Builders of radio-controlled models and small robots need a strong rotary actuator for a steering link, a control surface or a gripper joint, where there is no room for a standard-size servo. The product is a digital micro servo with metal gears: it takes position pulses from a receiver, turns a splined output to the commanded angle and holds it there.

It works indoors and out, among dust and vibration, but the model shelters it from water. Linkages jam and users turn the arm by hand. A faulty signal may also drive the output past its travel at full torque, and the servo must survive that.

The maker is a hobby-electronics firm. Its own shop and regular suppliers cover machining, grinding, sheet-metal work, casting, plastics and powder-metal moulding, gear cutting, heat treatment, plating, electronics assembly and catalogue components.

| Need | Target or limit |
|---|---|
| Volume | 200,000 a year |
| Mounting opening | 31 × 12.5 mm, with a relief for the lead at one end |
| Fixing | two screws 36 mm apart, in 4.3 mm rubber grommets |
| Depth below the mounting face | 24 mm at most |
| Overall height, with output | 40 mm at most |
| Mass | 20 g at most |
| Arm interface | 25-tooth spline, 5.9 mm across, M2.5 screw |
| Stall torque at 6 V | 0.34 N m (3.5 kg on a 10 mm arm) |
| Torque held for long | 0.11 N m |
| Speed at 6 V | 545 degrees a second |
| Commanded travel | 180 degrees |
| Free play at the output | 1.5 degrees at most |
| Supply | 4.8 to 6 V, 7.8 W at stall |
| Command | pulses round 1,520 µs, up to 330 Hz |
| Lead | 160 mm or more; three-way plug for 0.64 mm pins at 2.54 mm |

# The design

**What the arm does to the servo**

At stall, 0.34 N m on a 10 mm arm is a side load of 34 N on the spline. Inside, the last gear can be little more than 10 mm across, because the case is about 12 mm wide. At its 4.8 mm pitch radius the teeth carry 0.34 / 0.0048 = 71 N. These two forces size the output end. The third case is a signal fault that runs the output into its end stop at full torque.

**Gears over the motor**

A brushed motor of 10 × 8 × 15 mm gives 2 mN m at stall and 24,000 rpm at 6 V. Set beside the gear train, even its 8 mm side adds to the 21.9 mm that the gears cover in plan. That makes 29.9 mm, and the opening leaves 29 mm between two 1 mm walls. So the motor stands upright under the gears, with the potentiometer beside it below the output. A 1.3 mm deck separates them from the train.

**A ratio between 259 and 264**

Four greased stages at an assumed 90 per cent each pass 66 per cent. Torque then needs at least 0.34 / (0.002 × 0.656) = 259:1. Speed allows at most 24,000 / 90.8 = 264:1. The tooth pairs 9/47, 11/46, 9/37 and 11/32 give 261:1.

The simplest train has one gear pin and returns to the output axis for its other gears. Every stage after the first then works over the same 6.45 mm centres and gives about 2.9. The total is then about 5.2 × 2.9³ = 127:1, half of what is needed.

A second pin solves this. The first and third gears turn on a long pin and the second on a short one. The short pin falls 0.15 mm from the motor's axis, so it cannot stand in the deck. It stands on a moulded hood over the motor pinion.

**Small steel gears between brass and aluminium**

The three compound gears are 42CrMo4, metal injection moulded in one piece and hardened. In the second and third gears the pinion starts directly at the wheel's face, so a hob would have no run-out. A separate pinion pressed into its wheel would lose wall that is already thin: the second pinion has 0.34 mm between bore and tooth root. Bores are broached to 1.4 and 1.2 mm, and the ground 100Cr6 pins are 0.02 mm smaller.

The motor pinion is parted from drawn brass pinion rod. The output gear and its shaft are 7075-T6 aluminium, turned, hobbed and hard-anodised; brass would add 2.6 g and take the servo past 20 g. The gear's tooth root is estimated at 240 MPa at stall against a yield of about 480 MPa; fatigue, which hard-anodising worsens, is still to be worked out. Its flanks will wear under hard use, faster once they are through the hard skin. This stays open: if a life test takes the free play past 1.5 degrees, the gear needs a harder metal, with mass saved elsewhere.

**Two supports for the output**

A shielded 6 × 10 × 3 mm ball bearing in the top case carries the gear's hub. The shaft's tail runs in the deck about 12 mm lower. The arm's 34 N acts 4.4 mm above the bearing and puts 46 N on it; the teeth push with 71 / cos 20° = 75 N and add 75 × 8.4 / 12.2 = 52 N. When both push the same way the bearing sees 98 N.

A plain 6 mm bore with friction of 0.15 would then take 98 × 0.15 × 3 = 44 N mm, an eighth of the stall torque, and the ratio has no such margin. Hence the ball bearing.

Shaft and gear are separate pieces. Below the spline the shaft drops to 3.99 mm, so the spline hob runs out freely, where a 6 mm hub in one piece would stand in its way. A knurl pressed into the wheel carries the torque. The wheel's bore is reamed after anodising, so that the knurl bites bare metal. At 3.55 mm diameter the shaft sees 16 × 340 / (π × 3.55³) = 39 MPa in torsion. Bending is worse at the 2.8 mm part under the wheel: when arm and teeth push opposite ways, the tail's 36 N at 6.6 mm gives 110 MPa. Stall at an end stop gives about twice that.

**Stopping 0.34 N m**

Without a stop, a fault would drive the potentiometer to its own end and load it through its coupling. Instead a hardened 1.5 mm dowel under the output gear runs in a curved track on the deck. It lands in a cradle at 93 degrees each way, 3 degrees beyond the commanded travel. At 3.2 mm radius the force is 0.34 / 0.0032 = 106 N.

The dowel is bonded 3 mm deep, and stall at a stop can crack the bond. The track's floor lies 0.2 mm below the dowel, so it cannot drop out. The lip of the nylon cradle is estimated at 85 MPa, against 100 to 110 MPa for the moist material at room temperature. Heat and the impact of the running rotor can use up that margin, and must be worked out before release.

**Reading the angle without play**

A 220-degree potentiometer covers the 186 degrees between stops. An acetal coupling with crossed jaws grips its flats and a tang on the shaft, each with 0.04 mm of interference. The jaws can slide, so a push on the arm goes through the shaft's shoulder into the deck and not into the potentiometer.

**A case in three mouldings**

Top case, middle case and bottom cover are injection moulded in PA6-GF30. At this volume moulds pay, and the glass-filled nylon holds the pins and takes the screw threads. Outer faces have half a degree of draft or more. Walls are generally 1 mm, but only 0.8 mm in the cover and beside the first three wheels and about 0.6 mm round the output wheel and the bearing.

Four 1.6 × 23 mm screws enter from below and form their threads in the top case. The ears have 4.3 mm holes at 36 mm for the grommets.

**Board and lead**

The board is 25.6 × 9.6 × 0.8 mm and lies just inside the cover, soldered straight to the motor's terminals. A 0.25 mm PET film keeps its copper off the can. The board is to carry the controller, a four-transistor bridge and a 3.3 V regulator, which are not in the model yet. The ribbon lead leaves through a notch. A tongue on the cover squeezes its 1.2 mm wires into a 1 mm gap, to keep tugs off the solder.

**Building it and opening it**

1. The first gear goes in tilted, with its rim under the hood, and is swung flat. The pins are pressed in.
2. The motor, with pinion and film, and the potentiometer, with coupling, enter from below and are glued. The wired board is soldered on.
3. The second and third gears drop in, then the finished output group at neutral.
4. The top case, with its bearing pressed in and a bead of grease round its seam, slides over hub and pins by hand. Lips guide it before the pins reach their seats.
5. The cover, with a bead of its own, the screws and the label follow.

With the screws out, the top case and the loose gears lift off for cleaning. The first gear stays captive on its pressed pin. The seam gets a new bead of grease before it is closed.

**Check against the brief**

- Opening: met. The body measures 30.4 × 12.0 mm, with the rim round the lead, for 31 × 12.5 mm.
- Fixing and arm interface: met, with 4.3 mm holes at 36 mm and a 25-tooth, 5.9 mm spline threaded M2.5.
- Depth below the mounting face: met, 21.1 of 24 mm, to the screw heads.
- Height: met, 36.7 of 40 mm, from screw heads to spline.
- Mass: within 20 g by calculation, to be confirmed by weighing. The pieces add up to 16.9 g and the lead's wires to about 1.4 g, and 0.6 g is allowed for the board's components, solder, glue and grease: 16.9 + 1.4 + 0.6 = 18.9 g. With the output shaft and the output gear in brass it would be 21.5 g. In aluminium the gear's teeth and the shaft's knurl, thread and tail have to be tested.
- Stall torque: not assured with this motor, and to be tested. 0.002 × 261 × 0.656 = 0.342 N m leaves less than 1 per cent, and the efficiency is assumed. Losing 0.05 V in the bridge and lead uses that up, so the motor must give more torque from the same 7.8 W.
- Torque held for long: to be tested. A third of stall current makes 7.8 / 9 = 0.9 W of heat in the motor.
- Speed: not assured with this motor, and to be tested. 24,000 / 261 = 92 rpm, about 550 degrees a second, before drag. A loss of 1.2 per cent takes it below 545, so the motor must also run faster.
- Travel: met, 180 degrees inside 186.
- Free play: to be tested, estimated at 1.3 degrees.
- Supply: 6 V × 1.3 A = 7.8 W at stall, to be tested with the board, as is running at 4.8 V. The plug is rated for 3 A.
- Command: to be tested on the finished board.
- Lead: met, 180 mm against 160 mm, with the stated plug.
- Surviving a fault at the end of travel: to be tested. A hard blow on the arm can still break a cradle; that stays open and calls for a steel insert there. A stall that lasts, here or in a jammed linkage, would make 7.8 W of heat, nine times that of the long hold. When the angle stands still under full drive, the controller therefore cuts the motor to a third of its current; how soon has to be tested.
- Vibration: to be tested, with an eye on the screws' hold in the nylon.
- Volume: moulding, bar turning and hobbing suit 200,000 a year; output rate to be tested in a first run.

Two limits remain. There is no brake, so an unpowered arm can be turned; how the gears bear that has to be tested. The seams have no gasket, so the servo relies on the model for shelter from water.

Plain seams and an open bearing would let fine dust reach the gears. Both seams therefore have a bead of grease, and the bearing is shielded, which makes it 0.5 mm wider. The shields and the lead's notch still leave fine gaps, so how clean the gears stay has to be tested.

design.py (build123d, millimetres) builds the pieces and their assembly, and ends with product, the parts list, where each made piece names the folder of its shop programs. Its other words: bodies: what moves as one, the first standing still; joins: how the copies of a body hold; joints: a tree, each at 0 in the pose drawn; stops: copies that meet at the end of a range; couples: gears, screws, belts and cables; cables: drawn only; order: each copy with the way it comes from, and how far; show: about six seconds of the product at work; part_of: the larger machine; yearly: how many are made in a year; spec: the ratings, loads, sizes and flows of such a product; turn: leaves its place by turning; drives: what moves each axis; tools: tool points with their payload. Part 1 of 2:

FILE: design.py
"""X runs along the case toward the lead, Y across it. Heights count from the underside of the bottom cover."""
import math
from collections import namedtuple
from functools import cache

from build123d import *


# Case
LENGTH, WIDTH, CORNER_R = 30, 12, 1
TOP_LENGTH, TOP_WIDTH = 29.7, 11.7  # at the upper seam, after the draft
LOW_SEAM, SEAM, ROOF, STEP_TOP, BOSS_TOP = 2.3, 18.6, 26.3, 30.1, 32.2
DRAFT, STEEP_DRAFT, EDGE_R, STEP_EDGE_R, BLEND_R = 0.5, 5, 0.3, 0.2, 0.3
WALL, RIB, INSIDE_R, FLOOR_R = 1, 0.8, 0.45, 0.25
KNEE_X, SLOPE = -6.4, 7  # the roof falls from here to the far end
STEP_D, BOSS_D, SMALL_BOSS_D, SPLINE_HOLE_D = 13, 11.2, 9.3, 6.3
LEDGE_TOP, LEDGE_FROM, LEDGE_TO = 27.8, (-3.2, 4.4), (1.8, 5.6)
BUMP_D, BUMP_H, NUB_X, NUB_D = 2.1, 0.35, -6.4, 1.2
DIMPLE_X, DIMPLE_D, DIMPLE_DEPTH, PIP_D = -4.2, 2.1, 0.25, 0.7
LABEL_X, LABEL_L, LABEL_W, LABEL_R, LABEL_T, LABEL_MARGIN = -10.3, 6.2, 9.2, 1, 0.1, 0.15

# Ears: the mounting face of the micro servo size, for two screws with rubber grommets
EAR_Z, EAR_T, EAR_SPAN, EAR_W, EAR_R = 20.4, 2.1, 40.4, 11.3, 0.8
EAR_PITCH, EAR_HOLE_D, EAR_SLOT = 36, 4.3, 2.6
EAR_POCKET_X, EAR_POCKET_L, EAR_POCKET_W, EAR_POCKET_DEPTH = 17.5, 3.8, 9.7, 0.8
EJECTOR_Y, EJECTOR_D, EJECTOR_H = 3.9, 1.2, 0.1

# Bottom cover and case screws
COVER_INSET, COVER_EDGE_R, SEAT_R, SEAT_DEPTH = 0.1, 0.5, 1.6, 0.6
PRY_W, PRY_H, PRY_DEPTH = 5, 0.6, 0.5
SCREW_PITCH_X, SCREW_PITCH_Y, HEAD_D, HEAD_H = 26.6, 8.5, 3, 1.33
SCREW_D, SCREW_L, SCREW_CLEAR_D, PILOT_D, PILOT_TOP, POST_R = 1.6, 23, 1.7, 1.35, 24.2, 1.8
LIP_H, GUIDE_H, GUIDE_T, LIP_PLAY, END_LIP_W, SIDE_LIP_X, SIDE_LIP_L = 0.8, 2, 1.2, 0.1, 4, 10, 2
LIFT = HEAD_H - SEAT_DEPTH  # the servo stands on its screw heads

# Lead and its exit
WIRE_D, LEAD_Z, NOTCH_W, RIM, RIM_BOTTOM, BAR_W = 1.2, 5.9, 3.8, 0.4, 4.8, 3.5
GRIP_GAP = 1  # the notch and the cover's tongue squeeze the ribbon
NOTCH_TOP = LEAD_Z + GRIP_GAP / 2

# Gear train, 261:1. The shifts close each mesh at its centres, and the teeth are then thinned for backlash
Teeth = namedtuple("Teeth", "module count shift tip_d face thinned")
MOTOR_PINION, FIRST_WHEEL = Teeth(0.2, 9, 0.5, 2.37, 1.5, 0), Teeth(0.2, 47, -0.5, 9.6, 0.8, 0.03)
FIRST_PINION, SECOND_WHEEL = Teeth(0.2, 11, 0.6, 2.82, 1.5, 0), Teeth(0.2, 46, -0.34, 9.48, 1, 0.03)
SECOND_PINION, THIRD_WHEEL = Teeth(0.25, 9, 0.5, 2.96, 1.7, 0), Teeth(0.25, 37, -0.5, 9.52, 1.3, 0.025)
THIRD_PINION, OUTPUT_WHEEL = Teeth(0.3, 11, 0.4, 4.12, 3.8, 0.01), Teeth(0.3, 32, -0.4, 9.96, 3.5, 0.01)
# Contact ratios are 1.35 or more, and stay over 1.1 when the fits and the mould's 0.02 open the centres by 0.05
MOTOR_CENTRES, PIN_CENTRES, OUTPUT_CENTRES = 5.6, 5.75, 6.45
PRESSURE_ANGLE, END_PLAY, TIP_ROOM, LEAD_IN = 20, 0.15, 0.2, 0.1
FIRST_L, SECOND_L, THIRD_L = 3.85, 2.7, 5.1  # the compound gears, from face to face
# The gears' bores are broached to size. Each pin is shut in between two blind seats, which ground core pins form:
# a press in the deck that is light enough not to crack the nylon, and a push fit in the top case
LONG_BORE, SHORT_BORE, PIN_PLAY, PIN_PRESS, LONG_PIN_L, SHORT_PIN_L = 1.4, 1.2, 0.02, 0.01, 12.2, 5.2
LONG_PIN_D, SHORT_PIN_D = LONG_BORE - PIN_PLAY, SHORT_BORE - PIN_PLAY

OUTPUT_X = 4.7
LONG_PIN_X = OUTPUT_X - OUTPUT_CENTRES
SHORT_PIN_X = LONG_PIN_X - PIN_CENTRES
MOTOR_X = LONG_PIN_X - MOTOR_CENTRES

# Output shaft: 25-tooth servo spline, 5.9 across, with an M2.5 thread for the arm's screw.
# It is a piece of its own, so that the hob runs out freely past the neck
SPLINE_TEETH, SPLINE_D, SPLINE_ROOT_D, SPLINE_L, SPLINE_TOP, SPLINE_CHAMFER = 25, 5.9, 5.4, 3.4, 36, 0.35
SPLINE_GROOVE_R = 0.33  # the hob leaves round grooves in place of vees
NECK_D, HUB_TOP = SPLINE_D - 2 * SPLINE_CHAMFER, 32.3
ARM_THREAD, ARM_PITCH, ARM_MOUTH_D = 2.5, 0.45, 3
ARM_THREAD_DEPTH, ARM_CORE_D, ARM_CORE_DEPTH = 5, 2.05, 6.5
# The shaft is piloted in the gear's hub, and its knurl bites inside the wheel.
# Sizes of both hold after hard-anodising; the wheel's bore is reamed after it, to bare metal
HUB_BORE, HUB_BORE_DEPTH, WHEEL_BORE, SLIP, KNURL_BITE = 4, 4.3, 3.5, 0.01, 0.05
# Its tail passes the wheels, runs in the deck 12 below the ball bearing, and stands on the deck with its shoulder
TAIL_D, TAIL_BORE, TAIL_PLAY, TAIL_BORE_L, TANG_L = 2.8, 2, 0.04, 1.7, 1.4

# Output gear and its shielded ball bearing, MR106ZZ: pressed into the top case, and a slip fit on the hub
OUTPUT_Z, SHOULDER_D, BEARING_Z = 24.35, 6.8, 28.4
BEARING_BORE, BEARING_D, BEARING_W, INNER_RING_D = 6, 10, 3, 7.1
JOURNAL_D, SHOULDER_TOP = BEARING_BORE - SLIP, BEARING_Z - END_PLAY
WELL_D, BEARING_SEAT_D, RELIEF_D, RELIEF_H = 10.3, 9.96, 8.4, 0.15

# End stops, a little beyond the commanded travel. The pin stands under teeth that never mesh, and is bonded so as not to split them off
TRAVEL, OVERTRAVEL, STOP_R, STOP_PIN_D, STOP_PIN_L, STOP_HOLE_D, STOP_PIN_IN = 90, 3, 3.2, 1.5, 5, 1.55, 3
STOP_ANGLE = TRAVEL + OVERTRAVEL

# Motor. The pinion is broached to the shaft's size, and only the crests of a straight knurl bite into it
MOTOR_D, MOTOR_FLATS, MOTOR_L, NOSE_D, NOSE_H = 10, 8, 15, 3, 0.6
SHAFT_D, KNURL_D, SHAFT_OUT, TERMINAL_PITCH, TERMINAL_W, TERMINAL_T, TERMINAL_L = 1, 1.02, 2.5, 7.2, 1, 0.2, 1.3
DECK_UNDER = LOW_SEAM + MOTOR_L

# Potentiometer, and the coupling whose crossed jaws grip its flats and the shaft's tang. They slide under 10 N, and pass no thrust
POT_D, POT_FLATS, POT_H, POT_SHAFT_D, POT_BORE, POT_SHAFT_OUT, LUG_X, LUG_L = 9, 8, 4, 1.3, 1.4, 1.4, -3, 1.5
FLATS, COUPLING_D, COUPLING_L, JAW_L, JAW_GRIP, COUPLING_FLOAT = 1, 3.4, 4.4, 1.8, 0.04, 0.2
TANG_TOP = SEAM - TAIL_BORE_L - LEAD_IN
TANG_Z, COUPLING_Z = TANG_TOP - TANG_L, TANG_TOP - COUPLING_FLOAT - COUPLING_L
POT_Z = COUPLING_Z - COUPLING_FLOAT

# Board, and the insulator that parts it from the motor's can
BOARD_L, BOARD_W, BOARD_T, BOARD_PLAY, BOARD_HOLE_D, TERMINAL_HOLE_D, WIRE_HOLE_D = 25.6, 9.6, 0.8, 0.25, 3.1, 1.2, 0.7
LEAD_PAD_X, POT_PAD_X, POT_PAD_Y, PAD_PITCH, POT_WIRE_D = 10.8, 8.9, -1.9, 1.7, 0.7
JOINT_ROOM = 1.6  # the cover leaves this width free under each of the lead's solder joints, which are trimmed to 0.35
INSULATOR_D, INSULATOR_FLATS, INSULATOR_T = 10.2, 8.3, 0.25
BOARD_TOP = LOW_SEAM - INSULATOR_T
BOARD_Z = BOARD_TOP - BOARD_T

# Deck and roof bosses
FIT, PILOT_PLAY, LONG_BOSS_D, SHORT_BOSS_D, THRUST_H, FLOOR = 0.1, 0.01, 3.2, 2.9, 0.3, 0.35
HOOD_D, HOOD_UNDER, HOOD_TOP = 4.7, 20, 21.5
STOP_BLOCK_D, STOP_BLOCK_BACK, TRACK_W, TRACK_ANGLE, CRADLE_D, CORING_ANGLE, CORING_W = 10.1, 2.7, 1.8, 85, 1.6, 40, 1.1
MOTOR_RIB_PITCH, BOARD_RIB_X, PARTITION_H, POT_POCKET_H, POT_SEAT_PITCH, LEDGE_W, COVER_WALL = 4, 9.2, 6, 3, 5, 0.6, 0.8
# Each gear rests on the face below it, and has its end play above
FIRST_Z, SECOND_Z = SEAM + THRUST_H, HOOD_TOP
THIRD_Z = FIRST_Z + FIRST_L
LONG_PIN_Z, SHORT_PIN_Z = DECK_UNDER + FLOOR, HOOD_UNDER + FLOOR
STOP_BLOCK_TOP, STOP_PIN_Z = OUTPUT_Z - END_PLAY, OUTPUT_Z + STOP_PIN_IN - STOP_PIN_L

# Plug: JR receiver plug, three sockets for 0.64 square pins at 2.54 pitch
PLUG_L, PLUG_W, PLUG_T, PLUG_PITCH, PLUG_GRIP_L, PLUG_KEY = 14, 7.9, 2.6, 2.54, 4.5, 0.7
CONTACT_W, CONTACT_L, HEADER_PIN, WINDOW_X, WINDOW_L, LATCH_L = 1.6, 11, 0.64, 8.4, 2, 2.4
COIL_X, COIL_Y, COIL_R, COIL_PITCH, COIL_TURNS, PLUG_X = 52, 4, 4.5, 4.5, 4.5, 43

UP = (Align.CENTER, Align.CENTER, Align.MIN)
DOWN = (Align.CENTER, Align.CENTER, Align.MAX)


def level(z):
    return Plane.XY.offset(z)


def lean(height, angle=DRAFT):
    return height * math.tan(math.radians(angle))


def polar(radius, angle):
    return radius * math.cos(angle), radius * math.sin(angle)


def roof_plane(x, below=0):
    """The sloped part of the roof, at x."""
    return Plane(Location((x, 0, ROOF - lean(KNEE_X - x, SLOPE) - below), (0, -SLOPE, 0)))


def roof_profile(below=0):
    """The top case from the side, up to its roof."""
    end = LENGTH / 2 + 1
    with BuildSketch(Plane.XZ) as profile:
        Polygon((-end, SEAM), (end, SEAM), (end, ROOF - below), (KNEE_X, ROOF - below),
                (-end, ROOF - below - lean(KNEE_X + end, SLOPE)), align=None)
    return profile.sketch


def corners(radius):
    """Four rounded squares that reach in from the corners of the case, round its screws."""
    size = WIDTH / 2
    with BuildSketch() as plan:
        with GridLocations(SCREW_PITCH_X + size - 2 * radius, SCREW_PITCH_Y + size - 2 * radius, 2, 2):
            RectangleRounded(size, size, radius)
    return plan.sketch


def room_plan(length, width):
    """The inside of a case piece, between its walls and its four screw posts."""
    with BuildSketch() as plan:
        Rectangle(length - 2 * WALL, width - 2 * WALL)
        add(corners(POST_R), mode=Mode.SUBTRACT)
        fillet([v for v in plan.vertices() if abs(v.X) > length / 2 - WALL - 0.01 or abs(v.Y) > width / 2 - WALL - 0.01], INSIDE_R)
    return plan.sketch


def flatted_circle(diameter, flats):
    """A circle with two flats that face along Y."""
    with BuildSketch() as plan:
        Circle(diameter / 2)
        Rectangle(2 * diameter, flats, mode=Mode.INTERSECT)
    return plan.sketch


def root_d(teeth):
    return teeth.module * (teeth.count - 2.5 + 2 * teeth.shift)


def toothed_outline(teeth):
    """Involute teeth, the first on +X; each flank is two arcs through five points of the involute, and radial below the base circle."""
    angle = math.radians(PRESSURE_ANGLE)
    pitch_r = teeth.module * teeth.count / 2
    base_r, root_r, tip_r = pitch_r * math.cos(angle), root_d(teeth) / 2, teeth.tip_d / 2
    thickness = teeth.module * (math.pi / 2 + 2 * teeth.shift * math.tan(angle)) - teeth.thinned
    pitch, foot_r = 2 * math.pi / teeth.count, max(base_r, root_r)

    def half_angle(r):
        at = math.acos(base_r / r)
        return thickness / (2 * pitch_r) + math.tan(angle) - angle - math.tan(at) + at

    flank = [(r, half_angle(r)) for r in (foot_r + (tip_r - foot_r) * share for share in (0, 0.15, 0.35, 0.65, 1))]
    foot = flank[0][1]
    with BuildSketch() as outline:
        with BuildLine():
            for middle in (k * pitch for k in range(teeth.count)):
                for side in (-1, 1):
                    points = [polar(r, middle + side * a) for r, a in flank]
                    ThreePointArc(points[:3])
                    ThreePointArc(points[2:])
                    if root_r < base_r:
                        Line(polar(root_r, middle + side * foot), points[0])
                ThreePointArc([polar(tip_r, middle + side * flank[-1][1]) for side in (-1, 0, 1)])
                ThreePointArc([polar(root_r, middle + a) for a in (foot, pitch / 2, pitch - foot)])
        make_face()
    return outline.sketch


@cache
def top_skin():
    """The outside of the top case."""
    foot = ROOF - 2
    with BuildPart() as walls:
        with BuildSketch(level(SEAM)):
            RectangleRounded(TOP_LENGTH, TOP_WIDTH, CORNER_R)
        extrude(amount=STEP_TOP - SEAM, taper=DRAFT)
    with BuildPart() as bosses:
        with BuildSketch(level(foot)):
            with Locations((OUTPUT_X, 0)):
                Circle(STEP_D / 2)
            with Locations((LONG_PIN_X, 0)):
                Circle(SMALL_BOSS_D / 2)
        extrude(amount=STEP_TOP - foot, taper=DRAFT)
    with BuildPart() as step:
        add(bosses.part)
        add(walls.part, mode=Mode.INTERSECT)
        fillet(step.faces().sort_by(Axis.Z)[-1].edges(), STEP_EDGE_R)
    # The blend round their foot keeps to the flat of the roof
    with BuildPart() as blend:
        add(bosses.part)
        with Locations((0, 0, ROOF)):
            Box(LENGTH, LENGTH, ROOF - foot, align=DOWN)
        fillet(blend.edges().filter_by(GeomType.CIRCLE).filter_by_position(Axis.Z, ROOF - FIT, ROOF + FIT), BLEND_R)
        with Locations((KNEE_X, 0, ROOF)):
            Box(LENGTH / 2 - WALL - KNEE_X, TOP_WIDTH - 2 * (EDGE_R + FIT), WALL, align=(Align.MIN, Align.CENTER, Align.CENTER), mode=Mode.INTERSECT)
    with BuildPart() as ears:
        with BuildSketch(level(EAR_Z)):
            RectangleRounded(EAR_SPAN, EAR_W, EAR_R)
            with GridLocations(EAR_PITCH, 0, 2, 1):
                Circle(EAR_HOLE_D / 2, mode=Mode.SUBTRACT)
            with GridLocations(EAR_SPAN, 0, 2, 1):
                Rectangle(EAR_SPAN - EAR_PITCH, EAR_SLOT, mode=Mode.SUBTRACT)
        extrude(amount=EAR_T, taper=2 * DRAFT)
        fillet(ears.faces().sort_by(Axis.Z)[-1].edges(), EDGE_R / 2)
    with BuildPart() as skin:
        add(walls.part)
        extrude(roof_profile(), amount=WIDTH, both=True, mode=Mode.INTERSECT)
        fillet([e for e in skin.edges() if e.bounding_box().min.Z > foot and abs(e.center().X - KNEE_X) > 0.01], EDGE_R)
        add(step.part)
        add(blend.part)
        # Ledges between the small boss and the step
        with BuildSketch(level(foot)):
            Polygon(*[(x, -y) for x, y in (LEDGE_FROM, LEDGE_TO)], LEDGE_TO, LEDGE_FROM, align=None)
        extrude(amount=LEDGE_TOP - foot, taper=DRAFT)
        # Output boss
        with BuildSketch(level(STEP_TOP - EDGE_R)):
            with Locations((OUTPUT_X, 0)):
                Circle(BOSS_D / 2)
        extrude(amount=BOSS_TOP - STEP_TOP + EDGE_R, taper=DRAFT)
        fillet(skin.faces().sort_by(Axis.Z)[-1].edges(), EDGE_R)
        # Bump over the long pin, nub at the foot of the small boss, and dimple with its pip
        with Locations((LONG_PIN_X, 0, STEP_TOP)):
            Cone(BUMP_D / 2, BUMP_D / 2 - BUMP_H, BUMP_H, align=UP)
        with Locations((NUB_X, 0, ROOF - BUMP_H)):
            Cone(NUB_D / 2 + EDGE_R / 2, NUB_D / 2 - EDGE_R / 2, 2 * BUMP_H, align=UP)
        with Locations((DIMPLE_X, 0, STEP_TOP - DIMPLE_DEPTH)):
            Cone(DIMPLE_D / 2 - LEAD_IN, DIMPLE_D / 2, DIMPLE_DEPTH, align=UP, mode=Mode.SUBTRACT)
            Cone(PIP_D / 2, PIP_D / 4, DIMPLE_DEPTH / 2, align=UP)
        # Label recess
        with BuildSketch(roof_plane(LABEL_X, LABEL_T)):
            RectangleRounded(LABEL_L + 2 * LABEL_MARGIN, LABEL_W + 2 * LABEL_MARGIN, LABEL_R + LABEL_MARGIN)
        extrude(amount=2 * LABEL_T, taper=-2 * STEEP_DRAFT, mode=Mode.SUBTRACT)
        add(ears.part)
    return skin.part


@cache
def top_room():
    """The inside of the top case."""
    with BuildPart() as room:
        with BuildSketch(level(SEAM)):
            add(room_plan(TOP_LENGTH, TOP_WIDTH))
        extrude(amount=ROOF - SEAM)
        draft(room.faces().filter_by(Axis.Z, reverse=True), level(SEAM), DRAFT)
        extrude(roof_profile(WALL), amount=WIDTH, both=True, mode=Mode.INTERSECT)
        fillet([e for e in room.edges() if e.bounding_box().min.Z > EAR_Z and abs(e.center().X - KNEE_X) > 0.01], FLOOR_R)
        # The walls are relieved beside the wheels, and the small boss is hollow
        relief_top = THIRD_Z + THIRD_WHEEL.face + END_PLAY + TIP_ROOM
        with BuildSketch(level(relief_top)):
            with Locations((LONG_PIN_X, 0), (SHORT_PIN_X, 0)):
                Circle(FIRST_WHEEL.tip_d / 2 + TIP_ROOM)
        extrude(amount=SEAM - relief_top, taper=-DRAFT)
        with BuildSketch(level(STEP_TOP - WALL)):
            with Locations((LONG_PIN_X, 0)):
                Circle(SMALL_BOSS_D / 2 - WALL)
        extrude(amount=SEAM - STEP_TOP + WALL, taper=-DRAFT)
        # Ring round the bearing, and a boss for each pin
        long_boss, short_boss = THIRD_Z + THIRD_L + END_PLAY, SECOND_Z + SECOND_L + END_PLAY
        with BuildSketch(level(long_boss)):
            with Locations((OUTPUT_X, 0)):
                Circle(BEARING_D / 2 + RIB)
            with Locations((LONG_PIN_X, 0)):
                Circle(LONG_BOSS_D / 2)
        extrude(amount=2 * WALL, taper=-2 * DRAFT, mode=Mode.SUBTRACT)
        with BuildSketch(level(short_boss)):
            with Locations((SHORT_PIN_X, 0)):
                Circle(SHORT_BOSS_D / 2)
        extrude(amount=WALL + FLOOR, taper=-2 * DRAFT, mode=Mode.SUBTRACT)
        for x, d, mouth, end in ((LONG_PIN_X, LONG_PIN_D, long_boss, LONG_PIN_Z + LONG_PIN_L), (SHORT_PIN_X, SHORT_PIN_D, short_boss, SHORT_PIN_Z + SHORT_PIN_L)):
            with Locations((x, 0, mouth)):
                Cylinder(d / 2, end + FIT - mouth, align=UP)
                Cone(d / 2 + 1.5 * LEAD_IN, d / 2, 1.5 * LEAD_IN, align=UP)
        # Well for the output wheel, bearing seat, relief over the inner ring, and way out for the spline
        well_r, seat_top = WELL_D / 2, BEARING_Z + BEARING_W
        with BuildSketch(Plane.XZ.shift_origin((OUTPUT_X, 0, 0))):
            Polygon((0, SEAM), (well_r + lean(BEARING_Z - SEAM), SEAM), (well_r, BEARING_Z - LEAD_IN),
                    (BEARING_SEAT_D / 2, BEARING_Z + 2 * LEAD_IN), (BEARING_SEAT_D / 2, seat_top), (RELIEF_D / 2, seat_top),
                    (RELIEF_D / 2 - RELIEF_H, seat_top + RELIEF_H), (SPLINE_HOLE_D / 2 + LEAD_IN, seat_top + RELIEF_H),
                    (SPLINE_HOLE_D / 2, seat_top + 3 * RELIEF_H), (SPLINE_HOLE_D / 2, BOSS_TOP), (0, BOSS_TOP), align=None)
        revolve(axis=Axis((OUTPUT_X, 0, 0), (0, 0, 1)))
    return room.part


def make_top_case():
    with BuildPart() as case:
        add(top_skin())
        add(top_room(), mode=Mode.SUBTRACT)
        # Pockets under the ears
        with BuildSketch(level(EAR_Z)):
            with GridLocations(2 * EAR_POCKET_X, 0, 2, 1):
                Rectangle(EAR_POCKET_L, EAR_POCKET_W)
            with GridLocations(EAR_PITCH, 0, 2, 1):
                Circle(EAR_HOLE_D / 2 + RIB, mode=Mode.SUBTRACT)
        extrude(amount=EAR_POCKET_DEPTH, taper=2 * DRAFT, mode=Mode.SUBTRACT)
        # Pads for the ejector pins
        with Locations((0, 0, EAR_Z + EAR_POCKET_DEPTH)), GridLocations(EAR_PITCH, 2 * EJECTOR_Y, 2, 2):
            Cylinder(EJECTOR_D / 2, EJECTOR_H, align=DOWN)
        # Pilot holes for the case screws
        with Locations((0, 0, SEAM)), GridLocations(SCREW_PITCH_X, SCREW_PITCH_Y, 2, 2):
            Cylinder(PILOT_D / 2, PILOT_TOP - SEAM, align=UP, mode=Mode.SUBTRACT)
            Cone(SCREW_CLEAR_D / 2, PILOT_D / 2, 3 * LEAD_IN, align=UP, mode=Mode.SUBTRACT)
    return case.part


def track_plan(degrees, width):
    """A curved slot along the stop pin's path, to so many degrees each way."""
    with BuildSketch() as plan:
        with BuildLine():
            path = CenterArc((OUTPUT_X, 0), STOP_R, -degrees, 2 * degrees)
        SlotArc(path, width)
    return plan.sketch


def stop_block():
    """A horseshoe round the output shaft, with a track for the stop pin. Both walls of the track tie its end cradles back."""
    track_floor, bore = STOP_PIN_Z - TIP_ROOM, TAIL_D + 2 * FIT
    cradle_play = (CRADLE_D - STOP_PIN_D) / 2 - lean(STOP_BLOCK_TOP - STOP_PIN_Z)
    cradle_x, cradle_y = polar(STOP_R, math.radians(STOP_ANGLE) - cradle_play / STOP_R)
    with BuildPart() as block:
        with BuildSketch(level(SEAM)):
            with Locations((OUTPUT_X, 0)):
                Circle(STOP_BLOCK_D / 2)
                Circle(bore / 2, mode=Mode.SUBTRACT)
                Rectangle(STOP_BLOCK_D, bore, align=(Align.MAX, Align.CENTER), mode=Mode.SUBTRACT)
            with Locations((OUTPUT_X - STOP_BLOCK_BACK, 0)):
                Rectangle(STOP_BLOCK_D, WIDTH, align=(Align.MAX, Align.CENTER), mode=Mode.SUBTRACT)
            with Locations((LONG_PIN_X, 0)):
                Circle(FIRST_WHEEL.tip_d / 2 + TIP_ROOM, mode=Mode.SUBTRACT)
        extrude(amount=STOP_BLOCK_TOP - SEAM, taper=DRAFT)
        with BuildSketch(level(STOP_BLOCK_TOP)):
            add(track_plan(TRACK_ANGLE, TRACK_W))
            with Locations((OUTPUT_X + cradle_x, cradle_y), (OUTPUT_X + cradle_x, -cradle_y)):
                Circle(CRADLE_D / 2)
        extrude(amount=track_floor - STOP_BLOCK_TOP, taper=DRAFT, mode=Mode.SUBTRACT)
        # Away from the cradles the track is cored down to the deck, narrower than the pin, which its floor keeps in the gear
        with BuildSketch(level(track_floor)):
            add(track_plan(CORING_ANGLE, CORING_W))
        extrude(amount=SEAM - track_floor, taper=DRAFT, mode=Mode.SUBTRACT)
    return block.part


def rib_places():
    """The inner edges of the six ribs on the side walls: four clock the motor by its flats, and all carry the board."""
    face = MOTOR_FLATS / 2 + FIT + lean(MOTOR_L)
    return [Location((x, side * face), 90 * side) for x in (MOTOR_X - MOTOR_RIB_PITCH / 2, MOTOR_X + MOTOR_RIB_PITCH / 2, BOARD_RIB_X) for side in (-1, 1)]


@cache
def middle_skin():
    """The middle case before it is cored from below."""
    with BuildPart() as skin:
        with BuildSketch(level(LOW_SEAM)):
            RectangleRounded(LENGTH, WIDTH, CORNER_R + lean(SEAM - LOW_SEAM))
        extrude(amount=SEAM - LOW_SEAM, taper=DRAFT)
        # Rim round the lead
        with BuildSketch(level(RIM_BOTTOM)):
            with Locations((LENGTH / 2, 0)):
                Rectangle(2 * RIM, NOTCH_W + 2 * RIM)
        extrude(amount=NOTCH_TOP + RIM - RIM_BOTTOM, taper=DRAFT)
        # Lips that guide the top case before its seats reach the pins
        with BuildSketch(level(SEAM)):
            with GridLocations(TOP_LENGTH - 2 * (WALL + LIP_PLAY) - GUIDE_T, 0, 2, 1):
                Rectangle(GUIDE_T, END_LIP_W)
            with GridLocations(2 * SIDE_LIP_X, TOP_WIDTH - 2 * (WALL + LIP_PLAY) - GUIDE_T, 2, 2):
                Rectangle(SIDE_LIP_L, GUIDE_T)
        extrude(amount=GUIDE_H, taper=STEEP_DRAFT)
        # Hood over the motor pinion, open toward the first wheel; it carries the short pin
        free = FIRST_WHEEL.tip_d / 2 + TIP_ROOM
        with BuildSketch(level(SEAM)):
            with Locations((MOTOR_X, 0)):
                Circle(HOOD_D / 2)
            with Locations((LONG_PIN_X, 0)):
                Rectangle(2 * free, WIDTH, mode=Mode.SUBTRACT)
        extrude(amount=HOOD_UNDER + RIB - SEAM, taper=2 * DRAFT)
        with BuildSketch(level(SEAM)):
            with Locations((SHORT_PIN_X, 0)):
                Circle(SHORT_BOSS_D / 2)
        extrude(amount=HOOD_TOP - SEAM, taper=2 * DRAFT)
        # Thrust face for the first gear, and a seat for each pin
        with Locations((LONG_PIN_X, 0, SEAM)):
            Cone(LONG_BOSS_D / 2, LONG_BOSS_D / 2 - THRUST_H, THRUST_H, align=UP)
        for x, d, mouth, floor in ((LONG_PIN_X, LONG_PIN_D, FIRST_Z, LONG_PIN_Z), (SHORT_PIN_X, SHORT_PIN_D, HOOD_TOP, SHORT_PIN_Z)):
            seat_r = (d - PIN_PRESS) / 2
            with Locations((x, 0, mouth)):
                Cylinder(seat_r, mouth - floor, align=DOWN, mode=Mode.SUBTRACT)
                Cone(seat_r, seat_r + LEAD_IN, LEAD_IN, align=DOWN, mode=Mode.SUBTRACT)
        add(stop_block())
        # Lead-in for the output shaft's tail
        with Locations((OUTPUT_X, 0, SEAM)):
            Cone(TAIL_BORE / 2, TAIL_BORE / 2 + LEAD_IN, LEAD_IN, align=DOWN, mode=Mode.SUBTRACT)
    return skin.part


@cache
def middle_room():
    """The inside of the middle case."""
    with BuildPart() as room:
        with BuildSketch(level(LOW_SEAM)):
            add(room_plan(LENGTH, WIDTH))
            with Locations(rib_places()):
                RectangleRounded(2 * WALL, RIB, FLOOR_R, align=(Align.MIN, Align.CENTER), mode=Mode.SUBTRACT)
        extrude(amount=MOTOR_L)
        draft(room.faces().filter_by(Axis.Z, reverse=True), level(LOW_SEAM), DRAFT)
        fillet(room.faces().sort_by(Axis.Z)[-1].edges(), FLOOR_R)
        # Partition beside the motor
        with BuildSketch(level(DECK_UNDER)):
            with Locations((MOTOR_X + MOTOR_D / 2 + FIT + WALL / 2, 0)):
                Rectangle(WALL, WIDTH)
        extrude(amount=-PARTITION_H, taper=2 * DRAFT, mode=Mode.SUBTRACT)
        # Snug pocket for the potentiometer: two walls clock it by its flats, two pads centre it, and two ribs are its seat
        under_output = level(DECK_UNDER).shift_origin((OUTPUT_X, 0, DECK_UNDER))
        with BuildSketch(under_output):
            with GridLocations(POT_FLATS + WALL, 0, 2, 1):
                Rectangle(WALL, WIDTH)
            with GridLocations(0, POT_D + WALL, 1, 2):
                Rectangle(WALL, WALL)
        extrude(amount=POT_Z - POT_POCKET_H - DECK_UNDER, taper=DRAFT, mode=Mode.SUBTRACT)
        with BuildSketch(under_output):
            with GridLocations(0, POT_SEAT_PITCH, 1, 2):
                Rectangle(POT_FLATS + WALL, WALL)
        extrude(amount=POT_Z - DECK_UNDER, taper=DRAFT, mode=Mode.SUBTRACT)
        # Boss and bore in which the output shaft's tail runs
        with BuildSketch(under_output):
            Circle(POT_SEAT_PITCH / 2)
        extrude(amount=SEAM - TAIL_BORE_L - DECK_UNDER, taper=STEEP_DRAFT, mode=Mode.SUBTRACT)
        with Locations((OUTPUT_X, 0, SEAM - TAIL_BORE_L)):
            Cylinder(TAIL_BORE / 2, TAIL_BORE_L - LEAD_IN, align=UP)
        # Pilot for the motor's nose, running on under the hood
        pilot_r = NOSE_D / 2 + PILOT_PLAY
        with Locations((MOTOR_X, 0, DECK_UNDER)):
            Cone(pilot_r, pilot_r - lean(HOOD_UNDER - DECK_UNDER), HOOD_UNDER - DECK_UNDER, align=UP)
            Cone(pilot_r + LEAD_IN, pilot_r - LEAD_IN, 2 * LEAD_IN, align=UP)
    return room.part


def make_middle_case():
    with BuildPart() as case:
        add(middle_skin())
        add(middle_room(), mode=Mode.SUBTRACT)
        # Feet on the ribs stand the board off the motor
        with BuildSketch(level(LOW_SEAM)):
            with Locations(rib_places()):
                RectangleRounded(RIB, RIB, FLOOR_R, align=(Align.MIN, Align.CENTER))
        extrude(amount=-INSULATOR_T, taper=STEEP_DRAFT)
        # Notch for the lead
        with BuildSketch(level(NOTCH_TOP)):
            with Locations((LENGTH / 2, 0)):
                Rectangle(3 * WALL, NOTCH_W)
        extrude(amount=LOW_SEAM - NOTCH_TOP, taper=-DRAFT, mode=Mode.SUBTRACT)
        with Locations((0, 0, LOW_SEAM)), GridLocations(SCREW_PITCH_X, SCREW_PITCH_Y, 2, 2):
            Cone(SCREW_CLEAR_D / 2 + lean(SEAM - LOW_SEAM), SCREW_CLEAR_D / 2, SEAM - LOW_SEAM, align=UP, mode=Mode.SUBTRACT)
    return case.part


@cache
def cover_skin():
    """The outside of the bottom cover, up to its seam."""
    with BuildPart() as skin:
        with BuildSketch(level(LOW_SEAM)):
            RectangleRounded(LENGTH - 2 * COVER_INSET, WIDTH - 2 * COVER_INSET, CORNER_R)
        extrude(amount=-LOW_SEAM, taper=2 * DRAFT)
        fillet(skin.faces().sort_by(Axis.Z)[0].edges(), COVER_EDGE_R)
        # Seats for the screw heads, and dimple with its pip
        with BuildSketch(level(SEAT_DEPTH)):
            add(corners(SEAT_R))
        extrude(amount=-SEAT_DEPTH, taper=-STEEP_DRAFT, mode=Mode.SUBTRACT)
        with Locations((0, 0, DIMPLE_DEPTH)):
            Cone(DIMPLE_D / 2 + LEAD_IN, DIMPLE_D / 2, DIMPLE_DEPTH, align=DOWN, mode=Mode.SUBTRACT)
            Cone(PIP_D / 4, PIP_D / 2, DIMPLE_DEPTH / 2, align=DOWN)
    return skin.part


def make_bottom_cover():
    length, width, ledge = LENGTH - 2 * COVER_INSET, WIDTH - 2 * COVER_INSET, BOARD_Z - FIT
    with BuildPart() as cover:
        add(cover_skin())
        # Tray, with a ledge that lies just under the board
        with BuildSketch(level(LOW_SEAM)):
            add(room_plan(length, width + 2 * (WALL - COVER_WALL)))
            with GridLocations(length, 0, 2, 1):
                Rectangle(2 * (WALL + RIB), WIDTH, mode=Mode.SUBTRACT)
        extrude(amount=ledge - LOW_SEAM, taper=2 * DRAFT, mode=Mode.SUBTRACT)
        with BuildSketch(level(ledge)):
            RectangleRounded(SCREW_PITCH_X - 2 * POST_R - WALL, BOARD_W - 2 * LEDGE_W, 1)
            RectangleRounded(BOARD_L - 2 * LEDGE_W, 2 * PAD_PITCH + JOINT_ROOM, 0.5)
        extrude(amount=COVER_WALL - ledge, taper=STEEP_DRAFT, mode=Mode.SUBTRACT)
        fillet(cover.edges().filter_by_position(Axis.Z, COVER_WALL - 0.01, COVER_WALL + 0.01).filter_by(Plane.XY), FLOOR_R)
        # Lips that locate it in the middle case
        with BuildSketch(level(LOW_SEAM)):
            with GridLocations(LENGTH - 2 * (WALL + LIP_PLAY) - RIB, 0, 2, 1):
                Rectangle(RIB, END_LIP_W)
        extrude(amount=LIP_H, taper=STEEP_DRAFT)
        # Tongue that closes the notch and holds the lead against its top
        with BuildSketch(level(LOW_SEAM)):
            with Locations(((length - WALL) / 2 - LIP_PLAY, 0)):
                Rectangle(WALL + 2 * LIP_PLAY, NOTCH_W - 2 * LIP_PLAY)
        extrude(amount=NOTCH_TOP - GRIP_GAP - LOW_SEAM, taper=DRAFT)
        # Bar that closes the rim under the lead; the tongue's face below it is drafted the other way
        with BuildSketch(level(RIM_BOTTOM)):
            with Locations((LENGTH / 2, 0)):
                Rectangle(2 * RIM, BAR_W)
        extrude(amount=NOTCH_TOP - GRIP_GAP - RIM_BOTTOM, taper=DRAFT)
        with BuildSketch(level(RIM_BOTTOM)):
            with Locations((length / 2 + lean(RIM_BOTTOM - LOW_SEAM), 0)):
                Rectangle(RIM, BAR_W, align=(Align.MAX, Align.CENTER))
        extrude(amount=LOW_SEAM - RIM_BOTTOM, taper=DRAFT)
        # Notch for prying it off
        pry_r = (PRY_W ** 2 / 4 + PRY_H ** 2) / (2 * PRY_H)
        with Locations(Location((-length / 2, 0, LOW_SEAM - PRY_H + pry_r), (0, 90, 0))):
            Cylinder(pry_r, 2 * PRY_DEPTH, mode=Mode.SUBTRACT)
        with GridLocations(SCREW_PITCH_X, SCREW_PITCH_Y, 2, 2):
            Cylinder(SCREW_CLEAR_D / 2, LOW_SEAM, align=UP, mode=Mode.SUBTRACT)
    return cover.part


def make_label():
    with BuildPart() as label:
        with BuildSketch():
            RectangleRounded(LABEL_L, LABEL_W, LABEL_R)
        extrude(amount=LABEL_T)
    return label.part


def shaft_profile():
    """The output shaft's diameters and heights, from the tang's tip up to the spline."""
    tail_end, knurl, pilot, step = TAIL_BORE - TAIL_PLAY, WHEEL_BORE + KNURL_BITE, HUB_BORE - SLIP, HUB_TOP - HUB_BORE_DEPTH + 2 * LEAD_IN
    foot = SPLINE_TOP - SPLINE_L
    return [(tail_end - 4 * LEAD_IN, TANG_Z), (tail_end, TANG_Z + 2 * LEAD_IN), (tail_end, SEAM), (TAIL_D, SEAM), (TAIL_D, OUTPUT_Z),
            (knurl, OUTPUT_Z + 5 * LEAD_IN), (knurl, step), (pilot, step + 3 * LEAD_IN), (pilot, HUB_TOP), (NECK_D, HUB_TOP), (NECK_D, foot),
            (SPLINE_D, foot + SPLINE_CHAMFER), (SPLINE_D, SPLINE_TOP - SPLINE_CHAMFER), (NECK_D, SPLINE_TOP)]


def make_output_shaft():
    """The origin lies in the tang's tip."""
    top = SPLINE_TOP - TANG_Z
    with BuildPart() as shaft:
        with BuildSketch(Plane.XZ):
            Polygon((0, 0), *[(d / 2, z - TANG_Z) for d, z in shaft_profile()], (0, top), align=None)
        revolve(axis=Axis.Z)
        with BuildSketch(level(top)):
            with PolarLocations(SPLINE_ROOT_D / 2 + SPLINE_GROOVE_R, SPLINE_TEETH):
                Circle(SPLINE_GROOVE_R)
        extrude(amount=-SPLINE_L, mode=Mode.SUBTRACT)
        # Thread for the arm's screw
        with Locations((0, 0, top)):
            CounterSinkHole(ARM_THREAD / 2, ARM_MOUTH_D / 2, ARM_THREAD_DEPTH, 90)
            Hole(ARM_CORE_D / 2, ARM_CORE_DEPTH)
        with Locations((0, 0, top - ARM_CORE_DEPTH)):
            Cone(0, ARM_CORE_D / 2, lean(ARM_CORE_D / 2, 31), align=DOWN, mode=Mode.SUBTRACT)
        # Tang that turns the coupling
        with GridLocations(0, FLATS + TAIL_BORE, 1, 2):
            Box(2 * TAIL_BORE, TAIL_BORE, TANG_L, align=UP, mode=Mode.SUBTRACT)
    return shaft.part


def gear_profiles():
    """The output gear's diameters and heights from the top of its hub down: outside, and in the bore."""
    wheel_top, step = OUTPUT_Z + OUTPUT_WHEEL.face, HUB_TOP - HUB_BORE_DEPTH
    outside = [(JOURNAL_D - 3 * LEAD_IN, HUB_TOP), (JOURNAL_D, HUB_TOP - 3 * LEAD_IN), (JOURNAL_D, SHOULDER_TOP), (SHOULDER_D, SHOULDER_TOP),
               (SHOULDER_D, wheel_top), (OUTPUT_WHEEL.tip_d, wheel_top), (OUTPUT_WHEEL.tip_d, OUTPUT_Z)]
    bore = [(HUB_BORE + 4 * LEAD_IN, HUB_TOP), (HUB_BORE, HUB_TOP - 2 * LEAD_IN), (HUB_BORE, step + 3 * LEAD_IN), (WHEEL_BORE, step), (WHEEL_BORE, OUTPUT_Z)]
    return outside, bore


def make_output_gear():
    """The origin lies in the wheel's underside."""
    outside, bore = gear_profiles()
    with BuildPart() as gear:
        with BuildSketch(Plane.XZ):
            Polygon(*[(d / 2, z - OUTPUT_Z) for d, z in bore + outside[::-1]], align=None)
        revolve(axis=Axis.Z)
        with BuildSketch():
            Circle(OUTPUT_WHEEL.tip_d)
            add(toothed_outline(OUTPUT_WHEEL), mode=Mode.SUBTRACT)
        extrude(amount=OUTPUT_WHEEL.face, mode=Mode.SUBTRACT)
        # Flat-bottomed hole for the stop pin
        with Locations((STOP_R, 0, 0)):
            Cylinder(STOP_HOLE_D / 2, STOP_PIN_IN, align=UP, mode=Mode.SUBTRACT)
    return gear.part


def make_coupling():
    """A pair of springy jaws at each end, crossed, so that it also takes up an offset between the shafts. The origin lies in its middle."""
    gap, end = (FLATS - JAW_GRIP) / 2, COUPLING_L / 2
    with BuildPart() as coupling:
        with BuildSketch():
            Circle(COUPLING_D / 2)
        extrude(amount=end, both=True, taper=2 * DRAFT)
        half_slot = [(gap, end - JAW_L), (gap, end - 3 * LEAD_IN), (gap + 3 * LEAD_IN, end)]
        for plane, way in ((Plane.YZ, 1), (Plane.XZ, -1)):
            with BuildSketch(plane):
                Polygon(*[(way * u, way * z) for u, z in half_slot], *[(-way * u, way * z) for u, z in reversed(half_slot)], align=None)
            extrude(amount=COUPLING_D, both=True, mode=Mode.SUBTRACT)
    return coupling.part


def compound_gear(wheel, pinion, length, bore, pinion_turn=0):
    """Wheel, hub and pinion in one piece, free on its pin."""
    hub_h = length - wheel.face - pinion.face
    with BuildPart() as gear:
        extrude(toothed_outline(wheel), amount=wheel.face)
        if hub_h > END_PLAY:
            with Locations((0, 0, wheel.face)):
                Cone(pinion.tip_d / 2 + 2 * LEAD_IN, pinion.tip_d / 2 + LEAD_IN, hub_h, align=UP)
        with BuildSketch(level(length - pinion.face)):
            add(toothed_outline(pinion), rotation=pinion_turn)
        extrude(amount=pinion.face)
        Hole(bore / 2)
        Cone(bore / 2 + LEAD_IN, bore / 2, LEAD_IN, align=UP, mode=Mode.SUBTRACT)
    return gear.part


def make_first_gear():
    return compound_gear(FIRST_WHEEL, FIRST_PINION, FIRST_L, LONG_BORE)


def make_second_gear():
    return compound_gear(SECOND_WHEEL, SECOND_PINION, SECOND_L, SHORT_BORE)


def make_third_gear():
    """Its pinion turns a gap toward the output wheel's tooth."""
    return compound_gear(THIRD_WHEEL, THIRD_PINION, THIRD_L, LONG_BORE, 180 / THIRD_PINION.count)


def make_motor_pinion():
    with BuildPart() as part:
        extrude(toothed_outline(MOTOR_PINION), amount=MOTOR_PINION.face)
        Hole(SHAFT_D / 2)
        Cone(SHAFT_D / 2 + LEAD_IN, SHAFT_D / 2, LEAD_IN, align=UP, mode=Mode.SUBTRACT)
    return part.part


def pin(diameter, length):
    with BuildPart() as part:
        Cylinder(diameter / 2, length, align=UP)
        chamfer(part.edges().filter_by(GeomType.CIRCLE), LEAD_IN)
    return part.part


def make_long_pin():
    return pin(LONG_PIN_D, LONG_PIN_L)


def make_short_pin():
    return pin(SHORT_PIN_D, SHORT_PIN_L)


def make_insulator():
    """Film between the motor's can and the board's copper."""
    with BuildPart() as film:
        extrude(flatted_circle(INSULATOR_D, INSULATOR_FLATS), amount=INSULATOR_T)
        Hole(BOARD_HOLE_D / 2)
        with GridLocations(TERMINAL_PITCH, 0, 2, 1):
            Hole(TERMINAL_HOLE_D / 2)
    return film.part


def wire_pads(x, y=0):
    return [(x, y + k * PAD_PITCH) for k in (-1, 0, 1)]


def board_outline():
    with BuildSketch() as outline:
        Rectangle(BOARD_L, BOARD_W)
        add(corners(POST_R + BOARD_PLAY), mode=Mode.SUBTRACT)
        with Locations((MOTOR_X, 0)):
            Circle(BOARD_HOLE_D / 2, mode=Mode.SUBTRACT)
    return outline.sketch


def make_board():
    with BuildPart() as board:
        extrude(board_outline(), amount=BOARD_T)
        with Locations((MOTOR_X, 0)), GridLocations(TERMINAL_PITCH, 0, 2, 1):
            Hole(TERMINAL_HOLE_D / 2)
        with Locations(*wire_pads(LEAD_PAD_X), *wire_pads(POT_PAD_X, POT_PAD_Y)):
            Hole(WIRE_HOLE_D / 2)
    return board.part


# Bought parts

def make_motor():
    """Can, end cap and terminals; the origin lies in the front face."""
    with BuildPart() as motor:
        extrude(flatted_circle(MOTOR_D, MOTOR_FLATS), amount=-MOTOR_L)
        chamfer(motor.faces().sort_by(Axis.Z)[-1].edges(), 0.3)
        Cylinder(NOSE_D / 2, NOSE_H, align=UP)
        with Locations((0, 0, -MOTOR_L)):
            Cylinder(NOSE_D / 2, NOSE_H, align=DOWN)
            with GridLocations(TERMINAL_PITCH, 0, 2, 1):
                Box(TERMINAL_T, TERMINAL_W, TERMINAL_L, align=DOWN)
        Hole(SHAFT_D / 2 + 0.02)
    return motor.part


def make_motor_shaft():
    """Its rear end lies open in the end cap, where an anvil backs it while the pinion is pressed on."""
    with BuildPart() as shaft:
        with Locations((0, 0, SHAFT_OUT)):
            Cylinder(SHAFT_D / 2, SHAFT_OUT + MOTOR_L + NOSE_H - FIT, align=DOWN)
        chamfer(shaft.edges().filter_by(GeomType.CIRCLE), LEAD_IN)
        # The plain tip pilots the pinion onto the knurl
        with Locations((0, 0, SHAFT_OUT - MOTOR_PINION.face)):
            Cylinder(KNURL_D / 2, MOTOR_PINION.face - 4 * LEAD_IN, align=UP)
    return shaft.part


def make_potentiometer():
    """Body and solder lugs; the origin lies in the face that the shaft leaves."""
    with BuildPart() as pot:
        with BuildSketch():
            add(flatted_circle(POT_D, POT_FLATS), rotation=90)
        extrude(amount=-POT_H)
        chamfer(pot.faces().sort_by(Axis.Z)[-1].edges(), 0.3)
        with Locations(*[(x, y, -POT_H) for x, y in wire_pads(LUG_X)]):
            Box(TERMINAL_T, TERMINAL_W, LUG_L, align=DOWN)
        Cylinder(POT_BORE / 2, POT_H - WALL, align=DOWN, mode=Mode.SUBTRACT)
    return pot.part


def make_potentiometer_shaft():
    with BuildPart() as shaft:
        Cylinder(POT_SHAFT_D / 2, POT_H - WALL, align=DOWN)
        with BuildSketch():
            add(flatted_circle(POT_SHAFT_D, FLATS), rotation=90)
        extrude(amount=POT_SHAFT_OUT)
        chamfer(shaft.faces().sort_by(Axis.Z)[-1].edges(), LEAD_IN)
    return shaft.part


def ring(bore, diameter, height):
    with BuildPart() as part:
        Cylinder(diameter / 2, height, align=UP)
        Hole(bore / 2)
    return part.part


def make_bearing_inner_ring():
    return ring(BEARING_BORE, INNER_RING_D, BEARING_W)


def make_bearing_outer_ring():
    with BuildPart() as outer:
        add(ring(INNER_RING_D + 0.1, BEARING_D, BEARING_W))
        with Locations((0, 0, 0), (0, 0, BEARING_W)):
            Cylinder(BEARING_D / 2 - 0.5, 0.4, mode=Mode.SUBTRACT)
    return outer.part


def make_stop_pin():
    return pin(STOP_PIN_D, STOP_PIN_L)


def make_case_screw():
    with BuildPart() as screw:
        Cylinder(HEAD_D / 2, HEAD_H, align=UP)
        fillet(screw.faces().sort_by(Axis.Z)[-1].edges(), 0.7)
        point = 0.8 * SCREW_D
        Cylinder(SCREW_D / 2, SCREW_L - point, align=DOWN)
        with Locations((0, 0, point - SCREW_L)):
            Cone(0.15, SCREW_D / 2, point, align=DOWN)
        # Cross recess, size 0
        for plane in (Plane.XZ, Plane.YZ):
            with BuildSketch(plane):
                Polygon((-0.9, HEAD_H), (-0.35, HEAD_H - 0.9), (0.35, HEAD_H - 0.9), (0.9, HEAD_H), align=None)
            extrude(amount=0.2, both=True, mode=Mode.SUBTRACT)
    return screw.part

def make_plug_housing():
    """The wires come in at x = 0; it lies on z = 0 with its latch windows up."""
    with BuildPart() as plug:
        Box(PLUG_L, PLUG_W, PLUG_T, align=(Align.MIN, Align.CENTER, Align.MIN))
        # Two chamfers key it in the receiver
        for side in (-1, 1):
            with Locations(Location((PLUG_GRIP_L, side * PLUG_W / 2, PLUG_T), (45, 0, 0))):
                Box(PLUG_L, PLUG_KEY * math.sqrt(2), PLUG_KEY * math.sqrt(2), align=(Align.MIN, Align.CENTER, Align.CENTER), mode=Mode.SUBTRACT)
        with Locations((0, 0, PLUG_T / 2)), GridLocations(0, PLUG_PITCH, 1, 3):
            Box(2 * (PLUG_L - WALL), CONTACT_W, CONTACT_W, mode=Mode.SUBTRACT)
            Box(2 * PLUG_L, 1, 1, mode=Mode.SUBTRACT)
        with Locations((WINDOW_X + WINDOW_L / 2, 0, PLUG_T)):
            with GridLocations(0, PLUG_PITCH, 1, 3):
                Box(WINDOW_L, CONTACT_W, PLUG_T / 2, align=DOWN, mode=Mode.SUBTRACT)
            with Locations((-(WINDOW_L + LATCH_L) / 2, 0, 0)), GridLocations(0, PLUG_PITCH, 1, 3), GridLocations(0, CONTACT_W - 0.2, 1, 2):
                Box(LATCH_L, 0.2, PLUG_T / 2, align=DOWN, mode=Mode.SUBTRACT)
    return plug.part


def make_plug_contact():
    with BuildPart() as contact:
        Box(CONTACT_L, CONTACT_W, CONTACT_W, align=(Align.MIN, Align.CENTER, Align.CENTER))
        with Locations((CONTACT_L, 0, 0)):
            Box(CONTACT_L, HEADER_PIN, HEADER_PIN, mode=Mode.SUBTRACT)
    return contact.part


def at(x, y, z):
    """A point of the servo as it stands."""
    return [x, y, z + LIFT]


PLUG_Y = COIL_Y - COIL_PITCH * COIL_TURNS
PLUG = Location((PLUG_X, PLUG_Y, 0), (0, 0, 180))

if __name__ == "__main__":
    screw, contact = make_case_screw(), make_plug_contact()
    screw_places = [at(p.position.X, p.position.Y, SEAT_DEPTH) for p in GridLocations(SCREW_PITCH_X, SCREW_PITCH_Y, 2, 2)]
    assembly = Compound(children=[
        Location(at(0, 0, 0)) * make_middle_case(),  # Middle case-1
        Location(at(0, 0, 0)) * make_top_case(),  # Top case-1
        Location(at(0, 0, 0)) * make_bottom_cover(),  # Bottom cover-1
        *[Location(place, (180, 0, 0)) * screw for place in screw_places],  # Case screw
        Location(at(0, 0, 0)) * roof_plane(LABEL_X, LABEL_T).location * make_label(),  # Label-1
        Location(at(OUTPUT_X, 0, TANG_Z)) * make_output_shaft(),  # Output shaft-1
        Location(at(OUTPUT_X, 0, OUTPUT_Z)) * make_output_gear(),  # Output gear-1
        Location(at(OUTPUT_X + STOP_R, 0, STOP_PIN_Z)) * make_stop_pin(),  # Stop pin-1
        Location(at(OUTPUT_X, 0, BEARING_Z)) * make_bearing_inner_ring(),  # Bearing inner ring-1
        Location(at(OUTPUT_X, 0, BEARING_Z)) * make_bearing_outer_ring(),  # Bearing outer ring-1
        Location(at(LONG_PIN_X, 0, LONG_PIN_Z)) * make_long_pin(),  # Long pin-1
        Location(at(SHORT_PIN_X, 0, SHORT_PIN_Z)) * make_short_pin(),  # Short pin-1
        Location(at(LONG_PIN_X, 0, THIRD_Z)) * make_third_gear(),  # Third gear-1
        Location(at(SHORT_PIN_X, 0, SECOND_Z)) * make_second_gear(),  # Second gear-1
        Location(at(LONG_PIN_X, 0, FIRST_Z)) * make_first_gear(),  # First gear-1
        Location(at(MOTOR_X, 0, DECK_UNDER + SHAFT_OUT - MOTOR_PINION.face)) * make_motor_pinion(),  # Motor pinion-1
        Location(at(MOTOR_X, 0, DECK_UNDER)) * make_motor(),  # Motor-1
        Location(at(MOTOR_X, 0, DECK_UNDER)) * make_motor_shaft(),  # Motor shaft-1
        Location(at(MOTOR_X, 0, BOARD_TOP)) * make_insulator(),  # Insulator-1
        Location(at(OUTPUT_X, 0, COUPLING_Z + COUPLING_L / 2)) * make_coupling(),  # Coupling-1
        Location(at(OUTPUT_X, 0, POT_Z)) * make_potentiometer(),  # Potentiometer-1
        Location(at(OUTPUT_X, 0, POT_Z)) * make_potentiometer_shaft(),  # Potentiometer shaft-1
        Location(at(0, 0, BOARD_Z)) * make_board(),  # Board-1
        PLUG * make_plug_housing(),  # Plug housing-1
        *[PLUG * Location((PLUG_L - WALL - CONTACT_L, k * PLUG_PITCH, PLUG_T / 2)) * contact for k in (-1, 0, 1)],  # Plug contact
    ])

# The lead's middle wire, from the case to its coil: place, heading, and how far the ribbon is twisted
LEAD_PATH = [(at(LEAD_PAD_X + LEAD_Z - BOARD_TOP, 0, LEAD_Z), (1, 0, 0), 0), (at(LENGTH / 2 + RIM, 0, LEAD_Z), (1, 0, 0), 0),
             ((21, 0, 5.2), (1, 0, -0.3), -36), ((27, 0.7, 3.8), (1, 0.3, -0.15), -40), ((34, 3.8, 3), (1, 0.4, -0.1), -32),
             ((43, 5.2, 1.5), (1, -0.05, -0.15), -15)]


def lead_wire(k):
    """Wire k (-1, 0, 1) of the 180 mm ribbon: from its pad through the notch and the coil to its contact."""
    way = [(at(LEAD_PAD_X, k * PAD_PITCH, BOARD_TOP), (0, 0, 1))]
    for place, heading, twist in LEAD_PATH:
        across = Vector(0, 0, 1).cross(Vector(heading)).normalized().rotate(Axis((0, 0, 0), heading), twist)
        way.append((Vector(place) + across * k * WIRE_D, heading))
    for quarter in range(round(4 * COIL_TURNS) + 1):
        down, along = polar(COIL_R, quarter * math.pi / 2)
        way.append(((COIL_X + along, COIL_Y + k * WIRE_D - COIL_PITCH * quarter / 4, COIL_R + WIRE_D / 2 - down), (down, -COIL_PITCH / (2 * math.pi), along)))
    for x in (PLUG_X + 2, PLUG_X - (PLUG_L - WALL - CONTACT_L)):
        way.append(((x, PLUG_Y + k * PLUG_PITCH, PLUG_T / 2), (-1, 0, 0)))
    return [["case", list(place), list(heading)] for place, heading in way]


def potentiometer_wire(k):
    """From its pad, under the potentiometer, to its lug on the far side; long enough to lift the board out."""
    pad, lug = Vector(POT_PAD_X, POT_PAD_Y + k * PAD_PITCH, BOARD_TOP), Vector(OUTPUT_X + LUG_X, k * PAD_PITCH, POT_Z - POT_H - LUG_L)
    up, along = Vector(ABOVE), Vector(lug.X - pad.X, lug.Y - pad.Y).normalized()
    bend = (along + up) * (lug.Z - pad.Z) / 2
    return [["case", at(*place), list(heading)] for place, heading in ((pad, up), (pad + bend, along), (lug - bend, along), (lug, up))]


def hinge(name, body, x, z, **more):
    return {"name": name, "type": "hinge", "on": "case", "moves": body, "at": at(x, 0, z), "axis": [0, 0, 1], **more}


def mesh(follows, drive, pinion_teeth, wheel_teeth, between):
    return {"follows": follows, "drive": drive, "ratio": -wheel_teeth.count / pinion_teeth.count, "between": between}


def made(folder, material, finish):
    return {"folder": folder, "material": material, "finish": finish}


CASE_BLACK = "#2b2a31 plastic"
MOTOR = "brushed DC motor M20, 8 x 10 x 15, knurled shaft, 6 V 1.3 A and 2 mNm at stall, 24000 rpm"
POTENTIOMETER = "servo potentiometer 9 mm, 5k linear, 220 deg, flatted shaft"
BEARING = "ball bearing MR106ZZ, shielded, 6 x 10 x 3"
RECEIVER_PLUG = "JR servo plug, 3 ways at 2.54 mm, 6 V 3 A, crimped on its lead"
ABOVE, BELOW = [0, 0, 1], [0, 0, -1]
STALL_NM, STALL_KG, STALL_ARM = 0.34, 3.5, 10  # at 6 V; the kilograms on that arm
GREASE = "silicone grease with PTFE, NLGI 2, 0.15 g in all"

product = {
    "name": "Digital metal-gear micro servo, 19 g",
    "yearly": 200000,
    "part_of": "radio-controlled model or small robot",
    "pieces": {
        "Top case": made("top_case", "PA6-GF30", CASE_BLACK),
        "Middle case": made("middle_case", "PA6-GF30", CASE_BLACK),
        "Bottom cover": made("bottom_cover", "PA6-GF30", CASE_BLACK),
        "Label": made("label", "PET", "#141416 plastic"),
        "Output shaft": made("output_shaft", "aluminium 7075-T6", "anodised aluminium"),
        "Output gear": made("output_gear", "aluminium 7075-T6", "anodised aluminium"),
        "Third gear": made("third_gear", "alloy steel 42CrMo4", "steel"),
        "Second gear": made("second_gear", "alloy steel 42CrMo4", "steel"),
        "First gear": made("first_gear", "alloy steel 42CrMo4", "steel"),
        "Motor pinion": made("motor_pinion", "brass C360", "brass"),
        "Long pin": made("long_pin", "bearing steel 100Cr6", "steel"),
        "Short pin": made("short_pin", "bearing steel 100Cr6", "steel"),
        "Coupling": made("coupling", "acetal (POM)", "white plastic"),
        "Insulator": made("insulator", "PET", "white plastic"),
        "Board": made("board", "FR4", "green"),
        "Case screw": {"bought": f"TAPPING {SCREW_D}x{SCREW_L}", "material": "steel", "finish": "nickel", "grams": 0.41},
        "Stop pin": {"bought": "hardened dowel pin 1.5 m6 x 5, steel, ISO 8734", "material": "steel", "finish": "steel", "grams": 0.07},
        "Bearing inner ring": {"bought": BEARING, "material": "steel", "finish": "steel", "grams": 0.24},
        "Bearing outer ring": {"bought": BEARING, "material": "steel", "finish": "steel", "grams": 0.42},
        "Motor": {"bought": MOTOR, "material": "steel", "finish": "zinc steel", "grams": 4.2},
        "Motor shaft": {"bought": MOTOR, "material": "steel", "finish": "steel", "grams": 0.1},
        "Potentiometer": {"bought": POTENTIOMETER, "material": "PBT-GF30", "finish": "black plastic", "grams": 0.45},
        "Potentiometer shaft": {"bought": POTENTIOMETER, "material": "steel", "finish": "steel", "grams": 0.05},
        "Plug housing": {"bought": RECEIVER_PLUG, "material": "PA6", "finish": "black plastic", "grams": 0.2},
        "Plug contact": {"bought": RECEIVER_PLUG, "material": "phosphor bronze", "finish": "gold", "grams": 0.05},
    },
    "bodies": {
        "case": ["Middle case-1"],
        "output shaft": ["Output gear-1", "Output shaft-1", "Stop pin-1", "Bearing inner ring-1", "Coupling-1", "Potentiometer shaft-1"],
        "third gear": ["Third gear-1"],
        "second gear": ["Second gear-1"],
        "first gear": ["First gear-1"],
        "rotor": ["Motor shaft-1", "Motor pinion-1"],
    },
    "joins": [
        ["Motor pinion-1", "Motor shaft-1", "press"],
        ["Stop pin-1", "Output gear-1", "glue"],
        ["Output shaft-1", "Output gear-1", "press"],
        ["Bearing outer ring-1", "Top case-1", "press"],
        ["Long pin-1", "Middle case-1", "press"],
        ["Short pin-1", "Middle case-1", "press"],
        ["Motor-1", "Middle case-1", "glue"],
        ["Potentiometer-1", "Middle case-1", "glue"],
        ["Board-1", "Motor-1", "solder"],
        ["Label-1", "Top case-1", "glue"],
    ],
    "joints": [
        hinge("output", "output shaft", OUTPUT_X, BEARING_Z, range=[-STOP_ANGLE, STOP_ANGLE]),
        hinge("third gear", "third gear", LONG_PIN_X, THIRD_Z),
        hinge("second gear", "second gear", SHORT_PIN_X, SECOND_Z),
        hinge("first gear", "first gear", LONG_PIN_X, FIRST_Z),
        hinge("rotor", "rotor", MOTOR_X, DECK_UNDER),
    ],
    # The controller keeps within TRAVEL; the stops beyond it bear the stall torque, and keep the potentiometer from its ends
    "stops": [{"joint": "output", "at": end, "between": ["Stop pin-1", "Middle case-1"]} for end in (-STOP_ANGLE, STOP_ANGLE)],
